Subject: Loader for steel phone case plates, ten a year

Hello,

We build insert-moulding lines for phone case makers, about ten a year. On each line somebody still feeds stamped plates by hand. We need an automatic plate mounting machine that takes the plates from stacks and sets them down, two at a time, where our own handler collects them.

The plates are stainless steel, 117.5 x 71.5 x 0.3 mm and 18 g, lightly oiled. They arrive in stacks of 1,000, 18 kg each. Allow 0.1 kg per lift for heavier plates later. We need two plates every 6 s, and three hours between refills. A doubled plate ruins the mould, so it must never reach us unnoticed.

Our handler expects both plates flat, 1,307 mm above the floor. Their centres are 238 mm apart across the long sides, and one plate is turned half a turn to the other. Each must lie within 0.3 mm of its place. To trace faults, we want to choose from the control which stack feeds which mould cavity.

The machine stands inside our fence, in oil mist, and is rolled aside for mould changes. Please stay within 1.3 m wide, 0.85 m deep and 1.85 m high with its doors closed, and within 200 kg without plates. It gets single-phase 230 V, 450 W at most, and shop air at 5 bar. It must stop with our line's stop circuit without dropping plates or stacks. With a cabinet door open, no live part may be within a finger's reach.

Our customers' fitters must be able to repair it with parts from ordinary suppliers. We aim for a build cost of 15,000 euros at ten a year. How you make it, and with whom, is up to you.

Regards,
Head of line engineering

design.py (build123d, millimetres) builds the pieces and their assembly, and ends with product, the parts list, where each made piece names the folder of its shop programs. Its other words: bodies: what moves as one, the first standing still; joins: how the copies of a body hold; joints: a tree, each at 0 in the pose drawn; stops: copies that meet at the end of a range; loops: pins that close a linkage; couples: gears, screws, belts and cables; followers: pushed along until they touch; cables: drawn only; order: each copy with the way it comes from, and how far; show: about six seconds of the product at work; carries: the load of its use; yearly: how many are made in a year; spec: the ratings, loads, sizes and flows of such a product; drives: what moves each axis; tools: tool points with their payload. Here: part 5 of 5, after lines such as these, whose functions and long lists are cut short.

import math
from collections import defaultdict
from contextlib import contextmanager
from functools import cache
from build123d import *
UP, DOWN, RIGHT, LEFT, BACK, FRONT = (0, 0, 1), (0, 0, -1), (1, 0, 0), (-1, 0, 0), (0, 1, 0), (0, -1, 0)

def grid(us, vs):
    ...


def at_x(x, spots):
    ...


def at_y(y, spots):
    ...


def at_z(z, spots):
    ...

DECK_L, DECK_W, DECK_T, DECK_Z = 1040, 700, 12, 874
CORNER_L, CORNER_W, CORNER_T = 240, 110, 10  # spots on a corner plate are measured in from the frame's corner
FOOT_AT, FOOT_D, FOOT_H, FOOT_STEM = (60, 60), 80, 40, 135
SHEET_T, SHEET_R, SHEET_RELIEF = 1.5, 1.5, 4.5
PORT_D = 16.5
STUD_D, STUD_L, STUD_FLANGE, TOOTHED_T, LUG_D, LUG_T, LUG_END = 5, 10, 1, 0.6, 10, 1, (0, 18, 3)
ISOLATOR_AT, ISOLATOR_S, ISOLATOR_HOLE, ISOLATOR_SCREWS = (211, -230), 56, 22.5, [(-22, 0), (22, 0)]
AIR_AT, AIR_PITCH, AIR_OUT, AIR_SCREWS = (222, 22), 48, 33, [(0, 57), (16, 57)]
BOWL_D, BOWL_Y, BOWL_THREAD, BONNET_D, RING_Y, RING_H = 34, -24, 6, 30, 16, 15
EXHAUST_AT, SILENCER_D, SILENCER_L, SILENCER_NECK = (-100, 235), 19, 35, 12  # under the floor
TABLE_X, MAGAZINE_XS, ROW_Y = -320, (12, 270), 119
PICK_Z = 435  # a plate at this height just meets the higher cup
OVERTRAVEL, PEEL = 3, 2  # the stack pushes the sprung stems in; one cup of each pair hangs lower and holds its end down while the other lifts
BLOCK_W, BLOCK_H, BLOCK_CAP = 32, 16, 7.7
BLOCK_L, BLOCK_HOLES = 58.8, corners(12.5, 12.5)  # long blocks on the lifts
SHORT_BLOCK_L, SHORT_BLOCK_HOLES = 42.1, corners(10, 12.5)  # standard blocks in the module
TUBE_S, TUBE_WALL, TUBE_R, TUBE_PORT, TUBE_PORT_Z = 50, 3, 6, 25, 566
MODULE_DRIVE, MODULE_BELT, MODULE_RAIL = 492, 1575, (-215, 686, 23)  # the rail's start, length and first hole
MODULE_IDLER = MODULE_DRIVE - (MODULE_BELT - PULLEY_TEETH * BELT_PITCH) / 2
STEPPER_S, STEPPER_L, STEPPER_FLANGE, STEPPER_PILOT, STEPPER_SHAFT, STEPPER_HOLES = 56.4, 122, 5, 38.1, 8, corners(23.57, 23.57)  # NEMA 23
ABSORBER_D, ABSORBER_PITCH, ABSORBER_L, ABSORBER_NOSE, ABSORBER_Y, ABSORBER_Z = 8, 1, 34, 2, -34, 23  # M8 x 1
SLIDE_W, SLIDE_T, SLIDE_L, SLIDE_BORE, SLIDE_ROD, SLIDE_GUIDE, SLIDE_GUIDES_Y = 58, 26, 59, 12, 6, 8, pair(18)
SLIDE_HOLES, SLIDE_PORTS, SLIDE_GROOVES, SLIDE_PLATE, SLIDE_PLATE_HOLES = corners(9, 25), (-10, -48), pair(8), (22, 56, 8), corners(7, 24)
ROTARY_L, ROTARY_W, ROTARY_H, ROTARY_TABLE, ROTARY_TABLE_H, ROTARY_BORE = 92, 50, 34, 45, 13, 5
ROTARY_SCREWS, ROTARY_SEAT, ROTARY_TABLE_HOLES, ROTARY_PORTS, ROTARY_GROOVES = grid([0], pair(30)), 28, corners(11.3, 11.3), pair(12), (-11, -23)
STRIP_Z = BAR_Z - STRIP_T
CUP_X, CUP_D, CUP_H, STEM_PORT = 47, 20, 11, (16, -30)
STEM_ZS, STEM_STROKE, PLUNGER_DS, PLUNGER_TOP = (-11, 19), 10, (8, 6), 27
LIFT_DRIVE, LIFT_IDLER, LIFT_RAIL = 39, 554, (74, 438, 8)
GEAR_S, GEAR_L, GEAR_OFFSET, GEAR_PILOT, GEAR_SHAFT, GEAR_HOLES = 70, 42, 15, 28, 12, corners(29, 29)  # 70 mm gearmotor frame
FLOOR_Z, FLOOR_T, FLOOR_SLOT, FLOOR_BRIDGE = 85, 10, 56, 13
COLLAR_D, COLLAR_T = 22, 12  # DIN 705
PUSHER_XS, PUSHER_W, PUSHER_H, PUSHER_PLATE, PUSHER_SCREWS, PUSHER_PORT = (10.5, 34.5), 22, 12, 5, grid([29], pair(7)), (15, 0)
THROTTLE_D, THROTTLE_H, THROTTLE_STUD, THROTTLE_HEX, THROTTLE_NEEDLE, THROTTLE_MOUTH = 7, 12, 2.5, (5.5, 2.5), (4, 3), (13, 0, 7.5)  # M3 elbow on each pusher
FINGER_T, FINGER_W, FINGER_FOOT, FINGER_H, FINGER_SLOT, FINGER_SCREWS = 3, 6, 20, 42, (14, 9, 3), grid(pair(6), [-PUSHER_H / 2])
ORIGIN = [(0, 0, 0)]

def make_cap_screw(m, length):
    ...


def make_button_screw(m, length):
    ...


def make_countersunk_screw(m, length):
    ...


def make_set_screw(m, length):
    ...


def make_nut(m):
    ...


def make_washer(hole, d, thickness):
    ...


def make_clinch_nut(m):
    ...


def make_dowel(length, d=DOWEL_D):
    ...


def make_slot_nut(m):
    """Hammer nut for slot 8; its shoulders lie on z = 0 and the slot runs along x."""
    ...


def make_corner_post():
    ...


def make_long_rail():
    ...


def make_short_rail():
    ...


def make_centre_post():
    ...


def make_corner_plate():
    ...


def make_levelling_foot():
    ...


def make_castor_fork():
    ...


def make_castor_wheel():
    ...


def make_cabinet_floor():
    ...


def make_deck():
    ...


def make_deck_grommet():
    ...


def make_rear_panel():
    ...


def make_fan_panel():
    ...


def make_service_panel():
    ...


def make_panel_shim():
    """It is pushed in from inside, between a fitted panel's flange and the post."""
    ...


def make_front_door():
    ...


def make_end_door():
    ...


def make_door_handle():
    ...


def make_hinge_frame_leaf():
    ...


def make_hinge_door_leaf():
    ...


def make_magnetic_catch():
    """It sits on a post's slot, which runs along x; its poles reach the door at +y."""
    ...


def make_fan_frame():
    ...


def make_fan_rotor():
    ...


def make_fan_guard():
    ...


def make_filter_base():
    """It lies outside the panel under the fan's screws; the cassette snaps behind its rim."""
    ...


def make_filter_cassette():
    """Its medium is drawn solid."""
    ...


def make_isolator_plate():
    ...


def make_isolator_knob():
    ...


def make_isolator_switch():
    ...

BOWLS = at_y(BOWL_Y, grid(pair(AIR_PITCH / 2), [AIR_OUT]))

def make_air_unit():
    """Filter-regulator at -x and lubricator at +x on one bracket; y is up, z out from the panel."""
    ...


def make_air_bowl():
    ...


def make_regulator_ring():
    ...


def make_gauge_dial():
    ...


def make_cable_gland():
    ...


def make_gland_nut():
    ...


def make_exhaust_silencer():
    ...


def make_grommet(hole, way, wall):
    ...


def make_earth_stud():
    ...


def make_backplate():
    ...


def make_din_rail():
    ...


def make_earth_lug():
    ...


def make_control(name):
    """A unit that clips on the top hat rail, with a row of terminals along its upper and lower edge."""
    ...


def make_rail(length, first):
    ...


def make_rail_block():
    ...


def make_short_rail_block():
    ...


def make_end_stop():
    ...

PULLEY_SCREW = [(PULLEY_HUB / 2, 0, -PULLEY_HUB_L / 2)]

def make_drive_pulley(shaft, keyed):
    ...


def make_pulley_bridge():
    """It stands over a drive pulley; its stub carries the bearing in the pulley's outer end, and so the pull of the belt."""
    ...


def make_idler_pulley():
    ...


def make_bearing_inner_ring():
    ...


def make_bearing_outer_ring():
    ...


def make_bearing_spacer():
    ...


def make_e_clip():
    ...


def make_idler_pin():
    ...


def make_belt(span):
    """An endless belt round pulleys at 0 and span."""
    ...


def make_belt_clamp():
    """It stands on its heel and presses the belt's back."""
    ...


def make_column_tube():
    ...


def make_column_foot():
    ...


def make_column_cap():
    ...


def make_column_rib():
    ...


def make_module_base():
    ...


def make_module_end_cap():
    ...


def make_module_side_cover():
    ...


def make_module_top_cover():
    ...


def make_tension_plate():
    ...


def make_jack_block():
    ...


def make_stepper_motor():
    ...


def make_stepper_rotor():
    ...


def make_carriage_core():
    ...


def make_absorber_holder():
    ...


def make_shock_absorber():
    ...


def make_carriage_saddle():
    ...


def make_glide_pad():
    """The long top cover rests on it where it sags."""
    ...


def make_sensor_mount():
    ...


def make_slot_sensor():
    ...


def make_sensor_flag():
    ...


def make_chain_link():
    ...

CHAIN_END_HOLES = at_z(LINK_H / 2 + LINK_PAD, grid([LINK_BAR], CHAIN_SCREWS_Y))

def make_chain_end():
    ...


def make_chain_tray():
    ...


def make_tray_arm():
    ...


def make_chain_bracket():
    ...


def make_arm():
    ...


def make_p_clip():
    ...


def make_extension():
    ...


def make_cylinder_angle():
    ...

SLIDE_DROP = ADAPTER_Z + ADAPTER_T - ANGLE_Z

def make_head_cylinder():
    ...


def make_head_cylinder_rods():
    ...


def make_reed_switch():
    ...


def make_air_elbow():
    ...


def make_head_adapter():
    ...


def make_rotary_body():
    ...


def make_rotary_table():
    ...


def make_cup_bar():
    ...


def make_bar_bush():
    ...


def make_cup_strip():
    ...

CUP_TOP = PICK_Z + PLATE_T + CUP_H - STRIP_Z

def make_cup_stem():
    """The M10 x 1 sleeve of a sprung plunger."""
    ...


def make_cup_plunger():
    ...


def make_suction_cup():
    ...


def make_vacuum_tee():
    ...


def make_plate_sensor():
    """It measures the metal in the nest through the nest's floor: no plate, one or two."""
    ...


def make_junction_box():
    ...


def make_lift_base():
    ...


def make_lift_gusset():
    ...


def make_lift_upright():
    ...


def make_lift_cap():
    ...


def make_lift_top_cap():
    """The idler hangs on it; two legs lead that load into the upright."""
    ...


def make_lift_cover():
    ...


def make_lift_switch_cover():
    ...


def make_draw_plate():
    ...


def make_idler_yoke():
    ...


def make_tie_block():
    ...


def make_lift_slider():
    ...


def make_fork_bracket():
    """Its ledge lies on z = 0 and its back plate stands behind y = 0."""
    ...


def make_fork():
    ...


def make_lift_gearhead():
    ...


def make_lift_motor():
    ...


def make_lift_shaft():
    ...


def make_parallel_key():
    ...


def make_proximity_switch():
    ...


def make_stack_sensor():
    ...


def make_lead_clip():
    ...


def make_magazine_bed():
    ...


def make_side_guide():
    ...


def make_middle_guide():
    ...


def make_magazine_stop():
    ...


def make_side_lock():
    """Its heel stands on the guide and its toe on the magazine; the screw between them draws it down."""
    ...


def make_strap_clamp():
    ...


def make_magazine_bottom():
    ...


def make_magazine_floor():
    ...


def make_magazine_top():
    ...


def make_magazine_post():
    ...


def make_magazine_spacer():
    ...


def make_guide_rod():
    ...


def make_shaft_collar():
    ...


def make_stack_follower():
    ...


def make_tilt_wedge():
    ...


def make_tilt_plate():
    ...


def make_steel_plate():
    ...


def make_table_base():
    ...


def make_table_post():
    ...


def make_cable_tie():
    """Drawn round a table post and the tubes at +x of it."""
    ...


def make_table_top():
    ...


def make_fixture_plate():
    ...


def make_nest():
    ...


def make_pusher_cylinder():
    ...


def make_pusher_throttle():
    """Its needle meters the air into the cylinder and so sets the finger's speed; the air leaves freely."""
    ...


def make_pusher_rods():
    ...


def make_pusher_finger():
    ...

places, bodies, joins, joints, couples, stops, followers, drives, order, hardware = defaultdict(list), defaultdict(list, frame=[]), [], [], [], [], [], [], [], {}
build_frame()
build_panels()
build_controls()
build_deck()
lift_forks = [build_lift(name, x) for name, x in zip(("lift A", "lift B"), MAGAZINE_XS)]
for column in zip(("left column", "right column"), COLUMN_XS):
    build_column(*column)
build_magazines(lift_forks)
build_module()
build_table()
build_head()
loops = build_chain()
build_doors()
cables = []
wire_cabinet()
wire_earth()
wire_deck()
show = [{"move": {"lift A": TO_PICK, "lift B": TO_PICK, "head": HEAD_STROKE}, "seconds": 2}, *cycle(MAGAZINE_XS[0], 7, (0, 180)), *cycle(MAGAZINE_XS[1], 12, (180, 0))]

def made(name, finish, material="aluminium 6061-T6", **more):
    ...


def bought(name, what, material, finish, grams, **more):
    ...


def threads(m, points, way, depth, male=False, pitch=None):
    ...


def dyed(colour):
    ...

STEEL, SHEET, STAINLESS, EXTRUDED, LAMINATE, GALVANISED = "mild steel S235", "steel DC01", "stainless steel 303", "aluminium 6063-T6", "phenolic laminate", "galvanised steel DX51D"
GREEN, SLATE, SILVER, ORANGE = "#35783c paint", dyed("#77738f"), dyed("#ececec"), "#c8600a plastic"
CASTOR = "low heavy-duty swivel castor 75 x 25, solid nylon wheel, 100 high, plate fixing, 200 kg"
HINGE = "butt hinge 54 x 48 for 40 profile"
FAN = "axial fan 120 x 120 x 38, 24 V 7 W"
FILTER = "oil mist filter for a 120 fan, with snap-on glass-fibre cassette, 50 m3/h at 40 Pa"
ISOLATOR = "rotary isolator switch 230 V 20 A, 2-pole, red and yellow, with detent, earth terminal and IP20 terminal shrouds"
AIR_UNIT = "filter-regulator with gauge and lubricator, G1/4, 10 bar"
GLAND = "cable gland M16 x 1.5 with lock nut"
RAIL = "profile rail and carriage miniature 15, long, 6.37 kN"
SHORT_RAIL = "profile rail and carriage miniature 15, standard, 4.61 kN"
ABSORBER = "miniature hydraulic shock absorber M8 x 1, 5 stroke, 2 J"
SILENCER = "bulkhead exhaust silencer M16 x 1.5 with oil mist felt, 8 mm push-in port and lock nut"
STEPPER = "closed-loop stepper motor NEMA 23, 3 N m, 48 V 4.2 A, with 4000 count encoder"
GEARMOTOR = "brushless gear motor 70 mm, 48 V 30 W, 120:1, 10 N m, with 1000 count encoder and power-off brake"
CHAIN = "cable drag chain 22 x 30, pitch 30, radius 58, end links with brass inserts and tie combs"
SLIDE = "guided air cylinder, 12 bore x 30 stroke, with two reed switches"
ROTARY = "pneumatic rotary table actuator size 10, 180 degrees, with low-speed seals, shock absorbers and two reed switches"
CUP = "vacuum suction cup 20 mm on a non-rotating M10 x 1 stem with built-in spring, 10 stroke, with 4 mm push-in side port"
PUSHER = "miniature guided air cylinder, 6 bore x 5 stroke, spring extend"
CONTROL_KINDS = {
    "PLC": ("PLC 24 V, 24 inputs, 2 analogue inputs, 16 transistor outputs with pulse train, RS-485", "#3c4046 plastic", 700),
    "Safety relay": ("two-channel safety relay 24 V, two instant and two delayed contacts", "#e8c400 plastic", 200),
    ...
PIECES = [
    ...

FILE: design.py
    made("Corner plate", "zinc steel", STEEL, threads=threads(16, at_z(CORNER_T, [FOOT_AT]), UP, CORNER_T)),
    made("Deck", dyed("#d6d6d6")),
    made("Table base", dyed("#62d8d8")),
    made("Column tube", "#5c58a4 paint", STEEL),
    made("Module base", dyed("#62b4bc")),
    made("Module side cover", "#b9a9bb paint", "aluminium 5052-H32"),
    made("Module top cover", dyed("#e2eaff"), "aluminium 5052-H32"),
    made("Carriage saddle", dyed("#a83c50")),
    made("Sensor flag", "zinc steel", SHEET),
    made("Chain tray", "#6e626e paint", SHEET),
    made("Chain bracket", "#d8a0d8 paint", STEEL),
    made("Extension", dyed("#62eeff")),
    made("Cylinder angle", dyed("#08809c")),
    made("Head adapter", dyed("#d010d0")),
    made("Cup bar", dyed("#d8fcff")),
    made("Lift base", dyed("#d868d8")),
    made("Lift upright", dyed("#62a0b0")),
    made("Idler pin", "blackened steel", "alloy steel 42CrMo4"),
    made("Tie block", dyed("#70c470")),
    made("Lift slider", dyed("#e4d020")),
    made("Fork bracket", dyed("#1884a0")),
    made("Fork", "zinc steel", "structural steel S355"),
    made("Magazine bed", dyed("#c47400")),
    made("Magazine bottom", dyed("#c0a800")),
    made("Magazine top", dyed("#0ce0ff")),
    made("Pusher finger", "stainless steel", "stainless steel 304"),
    bought("Steel plate", "stamped steel plate of a phone case, 117.5 x 71.5 x 0.3", "stainless steel 304", "#70d870 paint", 18, prop=True),
    *[bought(name, what, "PC-ABS V0" if "plastic" in finish else finish, finish, grams) for name, (what, finish, grams) in CONTROL_KINDS.items()],
    *[bought(f"Slot nut M{m}", f"hammer nut for profile 40, slot 8, M{m}, serrated steel", "mild steel", "zinc steel", 4.6, threads=threads(m, [(0, 0, 2.2)], UP, 7.2)) for m in (5, 6)],
    bought("Levelling foot", "levelling foot M16 x 90, base 80, 800 kg", "steel and nylon", "#3a3a3e plastic", 380, threads=threads(16, [(0, 0, FOOT_STEM)], UP, 85, male=True)),
    bought("Castor fork", CASTOR, "zinc steel", "zinc steel", 347),
    bought("Castor wheel", CASTOR, "PA6", "#8c8490 plastic", 123),
    bought("Door handle", "snap-in recessed handle 122 x 42", "ABS", "#8cc890 plastic", 24),
    bought("Hinge frame leaf", HINGE, "zinc", "#c00c0c paint", 55),
    bought("Hinge door leaf", HINGE, "zinc", "#c00c0c paint", 48),
    bought("Magnetic catch", "magnetic door catch for 40 profile, 4 kg", "PA6 and ferrite magnet", "black plastic", 22),
    bought("Fan frame", FAN, "PBT-GF30", "black plastic", 180),
    bought("Fan rotor", FAN, "PBT-GF30", "dark grey plastic", 124),
    bought("Isolator plate", ISOLATOR, "PC V0", "#e8cc00 plastic", 35, threads=threads(4, at_z(0, ISOLATOR_SCREWS), DOWN, 9)),
    bought("Isolator knob", ISOLATOR, "PC V0", "#dc0c0c plastic", 25),
    bought("Isolator switch", ISOLATOR, "PA6 V0", "dark grey plastic", 110),
    bought("Air unit", AIR_UNIT, "aluminium A380", "#2c2c30 paint", 520,
           threads=threads(BOWL_D, BOWLS, FRONT, BOWL_THREAD, pitch=1.5) + threads(BONNET_D, [(-AIR_PITCH / 2, RING_Y, AIR_OUT)], FRONT, RING_H, male=True, pitch=1.5)),
    bought("Air bowl", AIR_UNIT, "PC", "#c4dcc4 plastic", 20, threads=threads(BOWL_D, ORIGIN, DOWN, BOWL_THREAD, male=True, pitch=1.5)),
    bought("Regulator ring", AIR_UNIT, "acetal (POM)", "#a00c0c plastic", 5, threads=threads(BONNET_D, ORIGIN, DOWN, RING_H, pitch=1.5)),
    bought("Gauge dial", AIR_UNIT, "aluminium", "white paint", 3),
    bought("Cable gland", GLAND, "PA6", "#b8d8b8 plastic", 7, threads=threads(16, ORIGIN, UP, 7, male=True, pitch=1.5)),
    bought("Gland nut", GLAND, "PA6", "#b8d8b8 plastic", 1, threads=threads(16, ORIGIN, DOWN, 4, pitch=1.5)),
    bought("Exhaust silencer", SILENCER, "PA6", "black plastic", 12, threads=threads(16, ORIGIN, DOWN, SILENCER_NECK, male=True, pitch=1.5)),
    bought("Silencer nut", SILENCER, "PA6", "black plastic", 1, threads=threads(16, ORIGIN, DOWN, 4, pitch=1.5)),
    bought("DIN rail", "top hat rail 35 x 7.5, EN 60715, 340 long", "zinc steel", "zinc steel", 120),
    bought("Earth lug", "ring terminal M5, 2.5 mm2", "copper", "tin", 1),
    bought("Toothed washer", "toothed lock washer DIN 6798 A, M5", "spring steel", "zinc steel", 0.3),
    bought("Panel shim", "slotted shim for M5, 26 x 20 x 0.5, from a graded set", "stainless steel", "stainless steel", 1.7),
    bought("Panel grommet", "rubber grommet, groove 16.5, bore 12, for 1.5 sheet", "rubber", "black rubber", 1),
    bought("Column grommet", "rubber edge grommet, groove 25, bore 22.5, for a 3 mm wall", "rubber", "black rubber", 1),
    bought("Blanking grommet", "closed rubber grommet, groove 16.5, for 1.5 sheet", "rubber", "#8cc890 rubber", 1.4),
    bought("Bar bush", "push-in rubber grommet for a 12 hole, bore 8.4", "rubber", "black rubber", 0.7),
    bought("Deck grommet", "rubber edge trim for a 12 mm plate, 105 long", "rubber", "black rubber", 3),
    bought("Earth stud", "earthing weld stud M5 x 10, flange 10", "mild steel", "copper", 2, threads=threads(5, [(0, 0, STUD_L)], UP, STUD_L - STUD_FLANGE, male=True)),
    bought("Fan guard", "flat finger guard 120 x 120, 6 mm gaps", "steel", "black paint", 50),
    bought("Filter base", FILTER, "ABS", "black plastic", 20),
    bought("Filter cassette", FILTER, "ABS and glass fibre", "dark grey plastic", 80),
    bought("P-clip", "rubber-lined P-clip for a 13 mm bundle, M5", "zinc steel", "zinc steel", 7.5),
    bought("Lead clip", "self-adhesive clip for two 3 mm leads", "PA6", "black plastic", 0.4),
    bought("Cable tie", "nylon cable tie, 3.6 wide", "PA6", "white plastic", 0.6, flexible=True),
    bought("Glide pad", "self-adhesive nylon wear pad 40 x 16 x 0.8", "PA6", "white plastic", 0.6),
    bought("Module rail", SHORT_RAIL, "bearing steel", "ground steel", 727),
    bought("Lift rail", RAIL, "bearing steel", "ground steel", 464),
    bought("Rail block", RAIL, "bearing steel", "ground steel", 92, threads=threads(3, at_z(BLOCK_H, BLOCK_HOLES), UP, 4.5)),
    bought("Short rail block", SHORT_RAIL, "bearing steel", "ground steel", 59, threads=threads(3, at_z(BLOCK_H, SHORT_BLOCK_HOLES), UP, 4.5)),
    bought("Shock absorber", ABSORBER, "steel", "nickel", 10, threads=threads(ABSORBER_D, [(0, 0, ABSORBER_L)], UP, ABSORBER_L - ABSORBER_NOSE, male=True, pitch=ABSORBER_PITCH)),
    {"Absorber nut": {"bought": "ISO4035 M8x1"}},
    bought("Transfer pulley", "timing pulley HTD 5M, 24 teeth, 15 mm belt, bore 8, seat 22", "aluminium 6061", dyed("#28a428"), 57, threads=threads(4, PULLEY_SCREW, RIGHT, 9.5)),
    bought("Lift pulley", "flanged timing pulley HTD 5M-15, 24 teeth, hub 27, bore 12 with keyway, seat 22", "aluminium 6061", dyed("#28a428"), 53, threads=threads(4, PULLEY_SCREW, RIGHT, 5.7)),
    bought("Idler pulley", "idler timing pulley HTD 5M, 24 teeth, 15 mm belt, seats 22", "aluminium 6061", dyed("#28a428"), 34),
    bought("Transfer belt", "timing belt HTD 5M, 15 wide, endless, 1575 long", "rubber", "#7c3848 rubber", 80, flexible=True),
    bought("Lift belt", "timing belt HTD 5M, 15 wide, polyurethane 92 Shore A on steel cords, endless without a joint, 1150 long, working pull 600 N", "rubber PU", "black rubber", 70, flexible=True),
    {"Bearing inner ring": {"bought": "BEARING 6900"}, "Bearing outer ring": {"bought": "BEARING 6900"}, "E-clip": {"bought": "DIN6799 7"}, "Stem nut": {"bought": "ISO4035 M10x1", "finish": "blackened steel"}},
    bought("Stepper motor", STEPPER, "laminated steel", "#4c4850 paint", 1250),
    bought("Stepper rotor", STEPPER, "steel", "ground steel", 450),
    bought("Slot sensor", "slot photo sensor 24 V, 5 mm gap", "PBT", "black plastic", 4),
    bought("Chain link", CHAIN, "PA6-GF30", "#5c546c plastic", 9),
    bought("Chain end", CHAIN, "PA6-GF30", "#5c546c plastic", 12, threads=threads(4, CHAIN_END_HOLES, UP, 4.8)),
    bought("Head cylinder", SLIDE, "aluminium", dyed("#66626a"), 190, threads=threads(4, at_z(0, SLIDE_HOLES), UP, 10) + threads(5, at_y(SLIDE_W / 2, grid([0], SLIDE_PORTS)), BACK, 5.5)),
    bought("Head cylinder rods", SLIDE, "steel", "nickel", 150, threads=threads(4, at_z(SLIDE_DROP, SLIDE_PLATE_HOLES), DOWN, SLIDE_PLATE[2])),
    bought("Cylinder switch", SLIDE, "PBT", "black plastic", 2),
    bought("Throttle elbow", "push-in elbow M5, 4 mm tube, with exhaust throttle", "brass", "dark grey plastic", 7, threads=threads(5, ORIGIN, UP, 4, male=True)),
    bought("Rotary body", ROTARY, "aluminium", SILVER, 430, threads=threads(5, at_y(ROTARY_L / 2, grid(ROTARY_PORTS, [-ROTARY_H / 2])), BACK, 5.5)),
    bought("Rotary table", ROTARY, "aluminium", SILVER, 100, threads=threads(5, at_z(-ROTARY_H - ROTARY_TABLE_H, ROTARY_TABLE_HOLES), DOWN, 9)),
    bought("Rotary switch", ROTARY, "PBT", "black plastic", 2),
    bought("Cup stem", CUP, "brass", "blackened steel", 13, threads=threads(10, [(0, 0, STEM_ZS[1])], UP, STEM_ZS[1], male=True, pitch=1)),
    bought("Cup plunger", CUP, "brass and aluminium", "blackened steel", 19, threads=threads(6, [(0, 0, PLUNGER_TOP)], UP, PLUNGER_TOP - STEM_ZS[1], male=True)),
    bought("Suction cup", CUP, "rubber NBR", "black rubber", 2),
    bought("Vacuum tee", "tee block for 4 mm tube with M5 fixing thread", "aluminium", "aluminium", 9, threads=threads(5, ORIGIN, UP, 8)),
    bought("Plate sensor", "flat eddy-current double-sheet sensor 24 V, analogue output, 30 x 20 x 8", "PBT", "black plastic", 9),
    bought("Stack sensor", "background-suppressing laser sensor 24 V, 20 to 80 mm range, 0.2 mm spot", "PBT", "#38383c plastic", 12),
    bought("Junction box", "four-way sensor junction box 24 V", "PBT", "dark grey plastic", 22),
    bought("Lift motor", GEARMOTOR, "aluminium and steel", "#8c8c90 paint", 1300),
    bought("Lift gearhead", GEARMOTOR, "aluminium and steel", "#089408 paint", 480),
    bought("Lift shaft", GEARMOTOR, "steel C45", "ground steel", 120),
    bought("Parallel key", GEARMOTOR, "steel C45", "ground steel", 2),
    bought("Proximity switch", "inductive proximity switch 24 V, 5 mm range", "PBT", "#38383c plastic", 12),
    bought("Shaft collar", "shaft collar DIN 705, 12 bore", "zinc steel", "zinc steel", 24, threads=threads(6, [(COLLAR_D / 2, 0, 0)], RIGHT, 5)),
    bought("Pusher cylinder", PUSHER, "aluminium", "aluminium", 17, threads=threads(3, at_z(-PUSHER_H, [PUSHER_PORT]), DOWN, 3)),
    bought("Pusher throttle", "push-in elbow M3, 3 mm tube, with low-flow supply throttle", "brass", "dark grey plastic", 3, threads=threads(3, ORIGIN, UP, THROTTLE_STUD, male=True)),
    bought("Pusher rods", PUSHER, "stainless steel", "stainless steel", 9, threads=threads(3, at_x(0, FINGER_SCREWS), LEFT, 4)),
    hardware,
]

if __name__ == "__main__":
    assembly = Compound(children=[
        *[place * make_short_rail() for place in places["Short rail"]],  # Short rail
        *[place * make_centre_post() for place in places["Centre post"]],  # Centre post
        *[place * make_long_rail() for place in places["Long rail"]],  # Long rail
        *[place * make_corner_post() for place in places["Corner post"]],  # Corner post
        *[place * make_corner_plate() for place in places["Corner plate"]],  # Corner plate
        *[place * make_castor_fork() for place in places["Castor fork"]],  # Castor fork
        *[place * make_castor_wheel() for place in places["Castor wheel"]],  # Castor wheel
        *[place * make_levelling_foot() for place in places["Levelling foot"]],  # Levelling foot
        places["Cabinet floor"][0] * make_cabinet_floor(),  # Cabinet floor-1
        places["Exhaust silencer"][0] * make_exhaust_silencer(),  # Exhaust silencer-1
        places["Silencer nut"][0] * make_gland_nut(),  # Silencer nut-1
        *[place * make_washer(5.3, 10, TOOTHED_T) for place in places["Toothed washer"]],  # Toothed washer
        *[place * make_earth_lug() for place in places["Earth lug"]],  # Earth lug
        places["Rear panel"][0] * make_rear_panel(),  # Rear panel-1
        places["Fan panel"][0] * make_fan_panel(),  # Fan panel-1
        places["Filter base"][0] * make_filter_base(),  # Filter base-1
        places["Filter cassette"][0] * make_filter_cassette(),  # Filter cassette-1
        *[place * make_panel_shim() for place in places["Panel shim"]],  # Panel shim
        *[place * make_earth_stud() for place in places["Earth stud"]],  # Earth stud
        *[place * make_fan_guard() for place in places["Fan guard"]],  # Fan guard
        places["Fan frame"][0] * make_fan_frame(),  # Fan frame-1
        places["Fan rotor"][0] * make_fan_rotor(),  # Fan rotor-1
        *[place * make_grommet(PORT_D, 0, SHEET_T) for place in places["Blanking grommet"]],  # Blanking grommet
        *[place * make_cable_gland() for place in places["Cable gland"]],  # Cable gland
        *[place * make_gland_nut() for place in places["Gland nut"]],  # Gland nut
        places["Service panel"][0] * make_service_panel(),  # Service panel-1
        places["Panel grommet"][0] * make_grommet(PORT_D, 12, SHEET_T),  # Panel grommet-1
        places["Isolator plate"][0] * make_isolator_plate(),  # Isolator plate-1
        places["Isolator knob"][0] * make_isolator_knob(),  # Isolator knob-1
        places["Isolator switch"][0] * make_isolator_switch(),  # Isolator switch-1
        places["Air unit"][0] * make_air_unit(),  # Air unit-1
        *[place * make_air_bowl() for place in places["Air bowl"]],  # Air bowl
        places["Regulator ring"][0] * make_regulator_ring(),  # Regulator ring-1
        places["Gauge dial"][0] * make_gauge_dial(),  # Gauge dial-1
        places["Backplate"][0] * make_backplate(),  # Backplate-1
        *[place * make_din_rail() for place in places["DIN rail"]],  # DIN rail
        places["PLC"][0] * make_control("PLC"),  # PLC-1
        places["Safety relay"][0] * make_control("Safety relay"),  # Safety relay-1
        places["Lift driver A"][0] * make_control("Lift driver A"),  # Lift driver A-1
        places["Lift driver B"][0] * make_control("Lift driver B"),  # Lift driver B-1
        places["Supply 24 V"][0] * make_control("Supply 24 V"),  # Supply 24 V-1
        places["Supply 48 V"][0] * make_control("Supply 48 V"),  # Supply 48 V-1
        places["Stepper driver"][0] * make_control("Stepper driver"),  # Stepper driver-1
        places["Circuit breaker"][0] * make_control("Circuit breaker"),  # Circuit breaker-1
        places["Contactor"][0] * make_control("Contactor"),  # Contactor-1
        places["Second contactor"][0] * make_control("Second contactor"),  # Second contactor-1
        places["Terminal row"][0] * make_control("Terminal row"),  # Terminal row-1
        places["Valve terminal"][0] * make_control("Valve terminal"),  # Valve terminal-1
        places["Ejector A"][0] * make_control("Ejector A"),  # Ejector A-1
        places["Ejector B"][0] * make_control("Ejector B"),  # Ejector B-1
        places["Deck"][0] * make_deck(),  # Deck-1
        places["Deck grommet"][0] * make_deck_grommet(),  # Deck grommet-1
        *[place * make_lift_upright() for place in places["Lift upright"]],  # Lift upright
        *[place * make_lift_gusset() for place in places["Lift gusset"]],  # Lift gusset
        *[place * make_lift_base() for place in places["Lift base"]],  # Lift base
        *[place * make_rail(*LIFT_RAIL[1:]) for place in places["Lift rail"]],  # Lift rail
        *[place * make_rail_block() for place in places["Rail block"]],  # Rail block
        *[place * make_end_stop() for place in places["End stop"]],  # End stop
        *[place * make_pulley_bridge() for place in places["Pulley bridge"]],  # Pulley bridge
        *[place * make_lift_top_cap() for place in places["Lift top cap"]],  # Lift top cap
        *[place * make_lift_cap() for place in places["Lift cap"]],  # Lift cap
        *[place * make_idler_yoke() for place in places["Idler yoke"]],  # Idler yoke
        *[place * make_idler_pin() for place in places["Idler pin"]],  # Idler pin
        *[place * make_idler_pulley() for place in places["Idler pulley"]],  # Idler pulley
        *[place * make_bearing_spacer() for place in places["Bearing spacer"]],  # Bearing spacer
        *[place * make_bearing_inner_ring() for place in places["Bearing inner ring"]],  # Bearing inner ring
        *[place * make_bearing_outer_ring() for place in places["Bearing outer ring"]],  # Bearing outer ring
        *[place * make_e_clip() for place in places["E-clip"]],  # E-clip
        *[place * make_draw_plate() for place in places["Draw plate"]],  # Draw plate
        *[place * make_tie_block() for place in places["Tie block"]],  # Tie block
        *[place * make_lift_motor() for place in places["Lift motor"]],  # Lift motor
        *[place * make_lift_gearhead() for place in places["Lift gearhead"]],  # Lift gearhead
        *[place * make_lift_shaft() for place in places["Lift shaft"]],  # Lift shaft
        *[place * make_parallel_key() for place in places["Parallel key"]],  # Parallel key
        *[place * make_drive_pulley(GEAR_SHAFT, True) for place in places["Lift pulley"]],  # Lift pulley
        *[place * make_lift_slider() for place in places["Lift slider"]],  # Lift slider
        *[place * make_belt(LIFT_IDLER - LIFT_DRIVE) for place in places["Lift belt"]],  # Lift belt
        *[place * make_belt_clamp() for place in places["Belt clamp"]],  # Belt clamp
        *[place * make_lift_cover() for place in places["Lift cover"]],  # Lift cover
        *[place * make_lift_switch_cover() for place in places["Lift switch cover"]],  # Lift switch cover
        *[place * make_proximity_switch() for place in places["Proximity switch"]],  # Proximity switch
        *[place * make_stack_sensor() for place in places["Stack sensor"]],  # Stack sensor
        *[place * make_lead_clip() for place in places["Lead clip"]],  # Lead clip
        *[place * make_fork_bracket() for place in places["Fork bracket"]],  # Fork bracket
        *[place * make_fork() for place in places["Fork"]],  # Fork
        *[place * make_column_foot() for place in places["Column foot"]],  # Column foot
        *[place * make_column_tube() for place in places["Column tube"]],  # Column tube
        *[place * make_column_cap() for place in places["Column cap"]],  # Column cap
        *[place * make_column_rib() for place in places["Column rib"]],  # Column rib
        *[place * make_grommet(TUBE_PORT, 22.5, TUBE_WALL) for place in places["Column grommet"]],  # Column grommet
        places["Magazine bed"][0] * make_magazine_bed(),  # Magazine bed-1
        *[place * make_side_guide() for place in places["Side guide"]],  # Side guide
        places["Middle guide"][0] * make_middle_guide(),  # Middle guide-1
        *[place * make_magazine_stop() for place in places["Magazine stop"]],  # Magazine stop
        *[place * make_strap_clamp() for place in places["Strap clamp"]],  # Strap clamp
        *[place * make_magazine_bottom() for place in places["Magazine bottom"]],  # Magazine bottom
        *[place * make_magazine_post() for place in places["Magazine post"]],  # Magazine post
        *[place * make_magazine_spacer() for place in places["Magazine spacer"]],  # Magazine spacer
        *[place * make_shaft_collar() for place in places["Shaft collar"]],  # Shaft collar
        *[place * make_magazine_floor() for place in places["Magazine floor"]],  # Magazine floor
        *[place * make_guide_rod() for place in places["Guide rod"]],  # Guide rod
        *[place * make_stack_follower() for place in places["Stack follower"]],  # Stack follower
        *[place * make_tilt_wedge() for place in places["Tilt wedge"]],  # Tilt wedge
        *[place * make_tilt_plate() for place in places["Tilt plate"]],  # Tilt plate
        *[place * make_magazine_top() for place in places["Magazine top"]],  # Magazine top
        *[place * make_steel_plate() for place in places["Steel plate"]],  # Steel plate
        *[place * make_side_lock() for place in places["Side lock"]],  # Side lock
        places["Module base"][0] * make_module_base(),  # Module base-1
        places["Module rail"][0] * make_rail(*MODULE_RAIL[1:]),  # Module rail-1
        *[place * make_short_rail_block() for place in places["Short rail block"]],  # Short rail block
        *[place * make_absorber_holder() for place in places["Absorber holder"]],  # Absorber holder
        *[place * make_shock_absorber() for place in places["Shock absorber"]],  # Shock absorber
        *[place * make_nut(8) for place in places["Absorber nut"]],  # Absorber nut
        places["Tension plate"][0] * make_tension_plate(),  # Tension plate-1
        places["Jack block"][0] * make_jack_block(),  # Jack block-1
        places["Stepper motor"][0] * make_stepper_motor(),  # Stepper motor-1
        places["Stepper rotor"][0] * make_stepper_rotor(),  # Stepper rotor-1
        places["Transfer pulley"][0] * make_drive_pulley(STEPPER_SHAFT, False),  # Transfer pulley-1
        *[place * make_module_end_cap() for place in places["Module end cap"]],  # Module end cap
        places["Carriage core"][0] * make_carriage_core(),  # Carriage core-1
        places["Transfer belt"][0] * make_belt(MODULE_DRIVE - MODULE_IDLER),  # Transfer belt-1
        places["Carriage saddle"][0] * make_carriage_saddle(),  # Carriage saddle-1
        places["Glide pad"][0] * make_glide_pad(),  # Glide pad-1
        *[place * make_module_side_cover() for place in places["Module side cover"]],  # Module side cover
        places["Module top cover"][0] * make_module_top_cover(),  # Module top cover-1
        *[place * make_tray_arm() for place in places["Tray arm"]],  # Tray arm
        *[place * make_sensor_mount() for place in places["Sensor mount"]],  # Sensor mount
        *[place * make_slot_sensor() for place in places["Slot sensor"]],  # Slot sensor
        places["Table base"][0] * make_table_base(),  # Table base-1
        *[place * make_table_post() for place in places["Table post"]],  # Table post
        *[place * make_cable_tie() for place in places["Cable tie"]],  # Cable tie
        places["Table top"][0] * make_table_top(),  # Table top-1
        *[place * make_pusher_cylinder() for place in places["Pusher cylinder"]],  # Pusher cylinder
        *[place * make_pusher_rods() for place in places["Pusher rods"]],  # Pusher rods
        *[place * make_pusher_finger() for place in places["Pusher finger"]],  # Pusher finger
        *[place * make_pusher_throttle() for place in places["Pusher throttle"]],  # Pusher throttle
        places["Fixture plate"][0] * make_fixture_plate(),  # Fixture plate-1
        *[place * make_nest() for place in places["Nest"]],  # Nest
        places["Arm"][0] * make_arm(),  # Arm-1
        places["Sensor flag"][0] * make_sensor_flag(),  # Sensor flag-1
        places["P-clip"][0] * make_p_clip(),  # P-clip-1
        places["Extension"][0] * make_extension(),  # Extension-1
        places["Junction box"][0] * make_junction_box(),  # Junction box-1
        places["Head cylinder"][0] * make_head_cylinder(),  # Head cylinder-1
        places["Head cylinder rods"][0] * make_head_cylinder_rods(),  # Head cylinder rods-1
        *[place * make_reed_switch() for place in places["Cylinder switch"]],  # Cylinder switch
        places["Cylinder angle"][0] * make_cylinder_angle(),  # Cylinder angle-1
        places["Head adapter"][0] * make_head_adapter(),  # Head adapter-1
        places["Rotary body"][0] * make_rotary_body(),  # Rotary body-1
        places["Rotary table"][0] * make_rotary_table(),  # Rotary table-1
        *[place * make_reed_switch() for place in places["Rotary switch"]],  # Rotary switch
        *[place * make_air_elbow() for place in places["Throttle elbow"]],  # Throttle elbow
        places["Cup bar"][0] * make_cup_bar(),  # Cup bar-1
        places["Bar bush"][0] * make_bar_bush(),  # Bar bush-1
        *[place * make_plate_sensor() for place in places["Plate sensor"]],  # Plate sensor
        *[place * make_cup_strip() for place in places["Cup strip"]],  # Cup strip
        *[place * make_vacuum_tee() for place in places["Vacuum tee"]],  # Vacuum tee
        *[place * make_cup_stem() for place in places["Cup stem"]],  # Cup stem
        *[place * make_cup_plunger() for place in places["Cup plunger"]],  # Cup plunger
        *[place * make_suction_cup() for place in places["Suction cup"]],  # Suction cup
        *[place * make_nut(10) for place in places["Stem nut"]],  # Stem nut
        places["Chain tray"][0] * make_chain_tray(),  # Chain tray-1
        *[place * make_chain_end() for place in places["Chain end"]],  # Chain end
        *[place * make_chain_link() for place in places["Chain link"]],  # Chain link
        places["Chain bracket"][0] * make_chain_bracket(),  # Chain bracket-1
        *[place * make_magnetic_catch() for place in places["Magnetic catch"]],  # Magnetic catch
        *[place * make_front_door() for place in places["Front door"]],  # Front door
        *[place * make_door_handle() for place in places["Door handle"]],  # Door handle
        *[place * make_hinge_frame_leaf() for place in places["Hinge frame leaf"]],  # Hinge frame leaf
        *[place * make_hinge_door_leaf() for place in places["Hinge door leaf"]],  # Hinge door leaf
        places["End door"][0] * make_end_door(),  # End door-1
        *[place * make_clinch_nut(3) for place in places["Clinch nut M3"]],  # Clinch nut M3
        *[place * make_clinch_nut(4) for place in places["Clinch nut M4"]],  # Clinch nut M4
        *[place * make_dowel(10) for place in places["Dowel 4x10"]],  # Dowel 4x10
        *[place * make_dowel(16) for place in places["Dowel 4x16"]],  # Dowel 4x16
        *[place * make_dowel(24) for place in places["Dowel 4x24"]],  # Dowel 4x24
        *[place * make_dowel(16, 10) for place in places["Dowel 10x16"]],  # Dowel 10x16
        *[place * make_nut(4) for place in places["Nut M4"]],  # Nut M4
        *[place * make_nut(5) for place in places["Nut M5"]],  # Nut M5
        *[place * make_nut(6) for place in places["Nut M6"]],  # Nut M6
        *[place * make_nut(16) for place in places["Nut M16"]],  # Nut M16
        *[place * make_slot_nut(5) for place in places["Slot nut M5"]],  # Slot nut M5
        *[place * make_slot_nut(6) for place in places["Slot nut M6"]],  # Slot nut M6
        *[place * make_washer(5.3, 10, 1) for place in places["Washer M5"]],  # Washer M5
        *[place * make_washer(6.4, 12, 1.6) for place in places["Washer M6"]],  # Washer M6
        *[place * make_washer(10.5, 20, PEEL) for place in places["Washer M10"]],  # Washer M10
        *[place * make_button_screw(3, 8) for place in places["Button screw M3x8"]],  # Button screw M3x8
        *[place * make_button_screw(3, 10) for place in places["Button screw M3x10"]],  # Button screw M3x10
        *[place * make_button_screw(3, 16) for place in places["Button screw M3x16"]],  # Button screw M3x16
        *[place * make_button_screw(3, 22) for place in places["Button screw M3x22"]],  # Button screw M3x22
        *[place * make_button_screw(4, 6) for place in places["Button screw M4x6"]],  # Button screw M4x6
        *[place * make_button_screw(4, 8) for place in places["Button screw M4x8"]],  # Button screw M4x8
        *[place * make_button_screw(4, 10) for place in places["Button screw M4x10"]],  # Button screw M4x10
        *[place * make_button_screw(4, 20) for place in places["Button screw M4x20"]],  # Button screw M4x20
        *[place * make_button_screw(4, 25) for place in places["Button screw M4x25"]],  # Button screw M4x25
        places["Button screw M5x8"][0] * make_button_screw(5, 8),  # Button screw M5x8-1
        *[place * make_button_screw(5, 10) for place in places["Button screw M5x10"]],  # Button screw M5x10
        *[place * make_button_screw(5, 12) for place in places["Button screw M5x12"]],  # Button screw M5x12
        *[place * make_button_screw(5, 16) for place in places["Button screw M5x16"]],  # Button screw M5x16
        *[place * make_button_screw(6, 16) for place in places["Button screw M6x16"]],  # Button screw M6x16
        *[place * make_button_screw(8, 12) for place in places["Button screw M8x12"]],  # Button screw M8x12
        *[place * make_button_screw(8, 16) for place in places["Button screw M8x16"]],  # Button screw M8x16
        *[place * make_button_screw(8, 20) for place in places["Button screw M8x20"]],  # Button screw M8x20
        *[place * make_cap_screw(3, 6) for place in places["Cap screw M3x6"]],  # Cap screw M3x6
        *[place * make_cap_screw(3, 8) for place in places["Cap screw M3x8"]],  # Cap screw M3x8
        *[place * make_cap_screw(3, 12) for place in places["Cap screw M3x12"]],  # Cap screw M3x12
        *[place * make_cap_screw(3, 14) for place in places["Cap screw M3x14"]],  # Cap screw M3x14
        *[place * make_cap_screw(3, 16) for place in places["Cap screw M3x16"]],  # Cap screw M3x16
        *[place * make_cap_screw(3, 18) for place in places["Cap screw M3x18"]],  # Cap screw M3x18
        *[place * make_cap_screw(3, 20) for place in places["Cap screw M3x20"]],  # Cap screw M3x20
        *[place * make_cap_screw(3, 25) for place in places["Cap screw M3x25"]],  # Cap screw M3x25
        *[place * make_cap_screw(4, 6) for place in places["Cap screw M4x6"]],  # Cap screw M4x6
        *[place * make_cap_screw(4, 10) for place in places["Cap screw M4x10"]],  # Cap screw M4x10
        *[place * make_cap_screw(4, 12) for place in places["Cap screw M4x12"]],  # Cap screw M4x12
        *[place * make_cap_screw(4, 16) for place in places["Cap screw M4x16"]],  # Cap screw M4x16
        *[place * make_cap_screw(4, 35) for place in places["Cap screw M4x35"]],  # Cap screw M4x35
        *[place * make_cap_screw(4, 50) for place in places["Cap screw M4x50"]],  # Cap screw M4x50
        *[place * make_cap_screw(5, 12) for place in places["Cap screw M5x12"]],  # Cap screw M5x12
        *[place * make_cap_screw(5, 16) for place in places["Cap screw M5x16"]],  # Cap screw M5x16
        *[place * make_cap_screw(5, 20) for place in places["Cap screw M5x20"]],  # Cap screw M5x20

        *[place * make_cap_screw(5, 25) for place in places["Cap screw M5x25"]],  # Cap screw M5x25
        *[place * make_cap_screw(5, 30) for place in places["Cap screw M5x30"]],  # Cap screw M5x30
        *[place * make_cap_screw(5, 35) for place in places["Cap screw M5x35"]],  # Cap screw M5x35
        *[place * make_cap_screw(5, 60) for place in places["Cap screw M5x60"]],  # Cap screw M5x60
        *[place * make_cap_screw(6, 16) for place in places["Cap screw M6x16"]],  # Cap screw M6x16
        *[place * make_cap_screw(6, 20) for place in places["Cap screw M6x20"]],  # Cap screw M6x20
        *[place * make_cap_screw(6, 25) for place in places["Cap screw M6x25"]],  # Cap screw M6x25
        *[place * make_cap_screw(8, 20) for place in places["Cap screw M8x20"]],  # Cap screw M8x20
        *[place * make_countersunk_screw(4, 12) for place in places["Countersunk screw M4x12"]],  # Countersunk screw M4x12
        *[place * make_countersunk_screw(4, 16) for place in places["Countersunk screw M4x16"]],  # Countersunk screw M4x16
        *[place * make_countersunk_screw(5, 14) for place in places["Countersunk screw M5x14"]],  # Countersunk screw M5x14
        *[place * make_countersunk_screw(5, 16) for place in places["Countersunk screw M5x16"]],  # Countersunk screw M5x16
        *[place * make_set_screw(4, 6) for place in places["Set screw M4x6"]],  # Set screw M4x6
        places["Set screw M4x10"][0] * make_set_screw(4, 10),  # Set screw M4x10-1
        *[place * make_set_screw(4, 16) for place in places["Set screw M4x16"]],  # Set screw M4x16
        *[place * make_set_screw(4, 20) for place in places["Set screw M4x20"]],  # Set screw M4x20
        *[place * make_set_screw(4, 25) for place in places["Set screw M4x25"]],  # Set screw M4x25
        *[place * make_set_screw(6, 6) for place in places["Set screw M6x6"]],  # Set screw M6x6
    ])

product = {
    "name": "Automatic steel plate mounting machine",
    "yearly": 10,
    "pieces": {name: piece for entry in PIECES for name, piece in entry.items()},
    "bodies": dict(bodies),
    "joins": joins,
    "joints": joints,
    "stops": stops,
    "loops": loops,
    "couples": couples,
    "followers": followers,
    "drives": drives,
    "tools": [{"on": "Cup bar-1", "at": [TABLE_X, 0, DECK_Z + PICK_Z], "payload_kg": 0.1},
              *[{"on": fork, "at": [x, 0, DECK_Z + FLOOR_Z], "payload_kg": 36} for fork, x in zip(lift_forks, MAGAZINE_XS)]],  # two full stacks
    "carries": [{"on": [fork], "newtons": 355} for fork in lift_forks],
    # Rails
    #   230 V, 6 A: gland, isolator (the emergency-off), breaker; to the 24 V supply, and through two contactors in series to the 48 V supply.
    #     All its terminals are finger-safe (IP20) and its cables sheathed, so the doors need no key.
    #   48 V, 5 A: the 48 V supply; feeds the stepper driver (7 A peak in the phases, 3 A from the rail) and both lift drivers (0.6 A each).
    #   24 V, 5 A: the 24 V supply; feeds PLC, safety relay, sensors and, from the fused terminal row, ejectors and fan.
    #   Safe 24 V, 1 A: the safety relay's instant contacts; the only supply of the dump valve and of all solenoids on the valve terminal.
    #   Earth: the isolator's earth terminal, the terminal row, and from there a wire each to backplate, floor, deck, panels and doors.
    #     The supplies have theirs in the mains cable; the frame is bonded by the serrated nuts of the backplate.
    #   Oiled air, 5 bar: lubricator, 6 mm tube, valve terminal; its exhaust leaves by an 8 mm tube and the silencer under the floor.
    #   Oil-free air, 5 bar: port behind the regulator, 6 mm tube, both ejectors.
    # Loads and inputs
    #   Transfer motor (4.2 A) and its encoder: stepper driver, two 5 mm cables up the right column.
    #   Lift motors (1 A), their encoders and brakes: lift drivers A and B, 6 mm hybrid cables through the middle deck opening.
    #   Four lift switches and two stack sensors: PLC inputs, 3 mm leads through the middle and right openings. Two slot sensors: PLC inputs, 3 mm leads up the columns.
    #   Head cylinder, rotary table and both pairs of cups: valve terminal and ejectors, six 4 mm tubes through the chain, with free loops to the head and the bar.
    #   Four reed switches: 2 mm leads to the junction box, then one 4 mm cable through the chain to the PLC.
    #   Four pushers and two plate sensors: 3/2 valves and the PLC's analogue inputs, 3 mm tubes and leads through the left opening and up a table post.
    #   Stop buttons and guards of the press line: 6 mm cable through the second gland to the safety relay. By a 4 mm cable of its own it cuts the valves
    #     and vents them at once, and the check plates hold head and swivel. The drivers brake; 0.2 s later it takes their torque off (3 mm cables), which sets
    #     the lift brakes, and drops both contactors (4 mm cables, with their mirror contacts). The ejectors stay on, so that no plate falls.
    "cables": cables,
    "order": order,
    "show": show,
    "spec": {"grams": 170000, "volts": 230, "watts": 450,
             "flows": [{"of": "air", "bar": 0.9, "bore": 2, "in": [TABLE_X + CUP_X, ROW_Y, DECK_Z + STRIP_Z + CUP_TOP - 5],
                        "out": [TABLE_X + CUP_X - STEM_PORT[0] + 2, ROW_Y, DECK_Z + STRIP_Z + STEM_PORT[1]]}]},
}
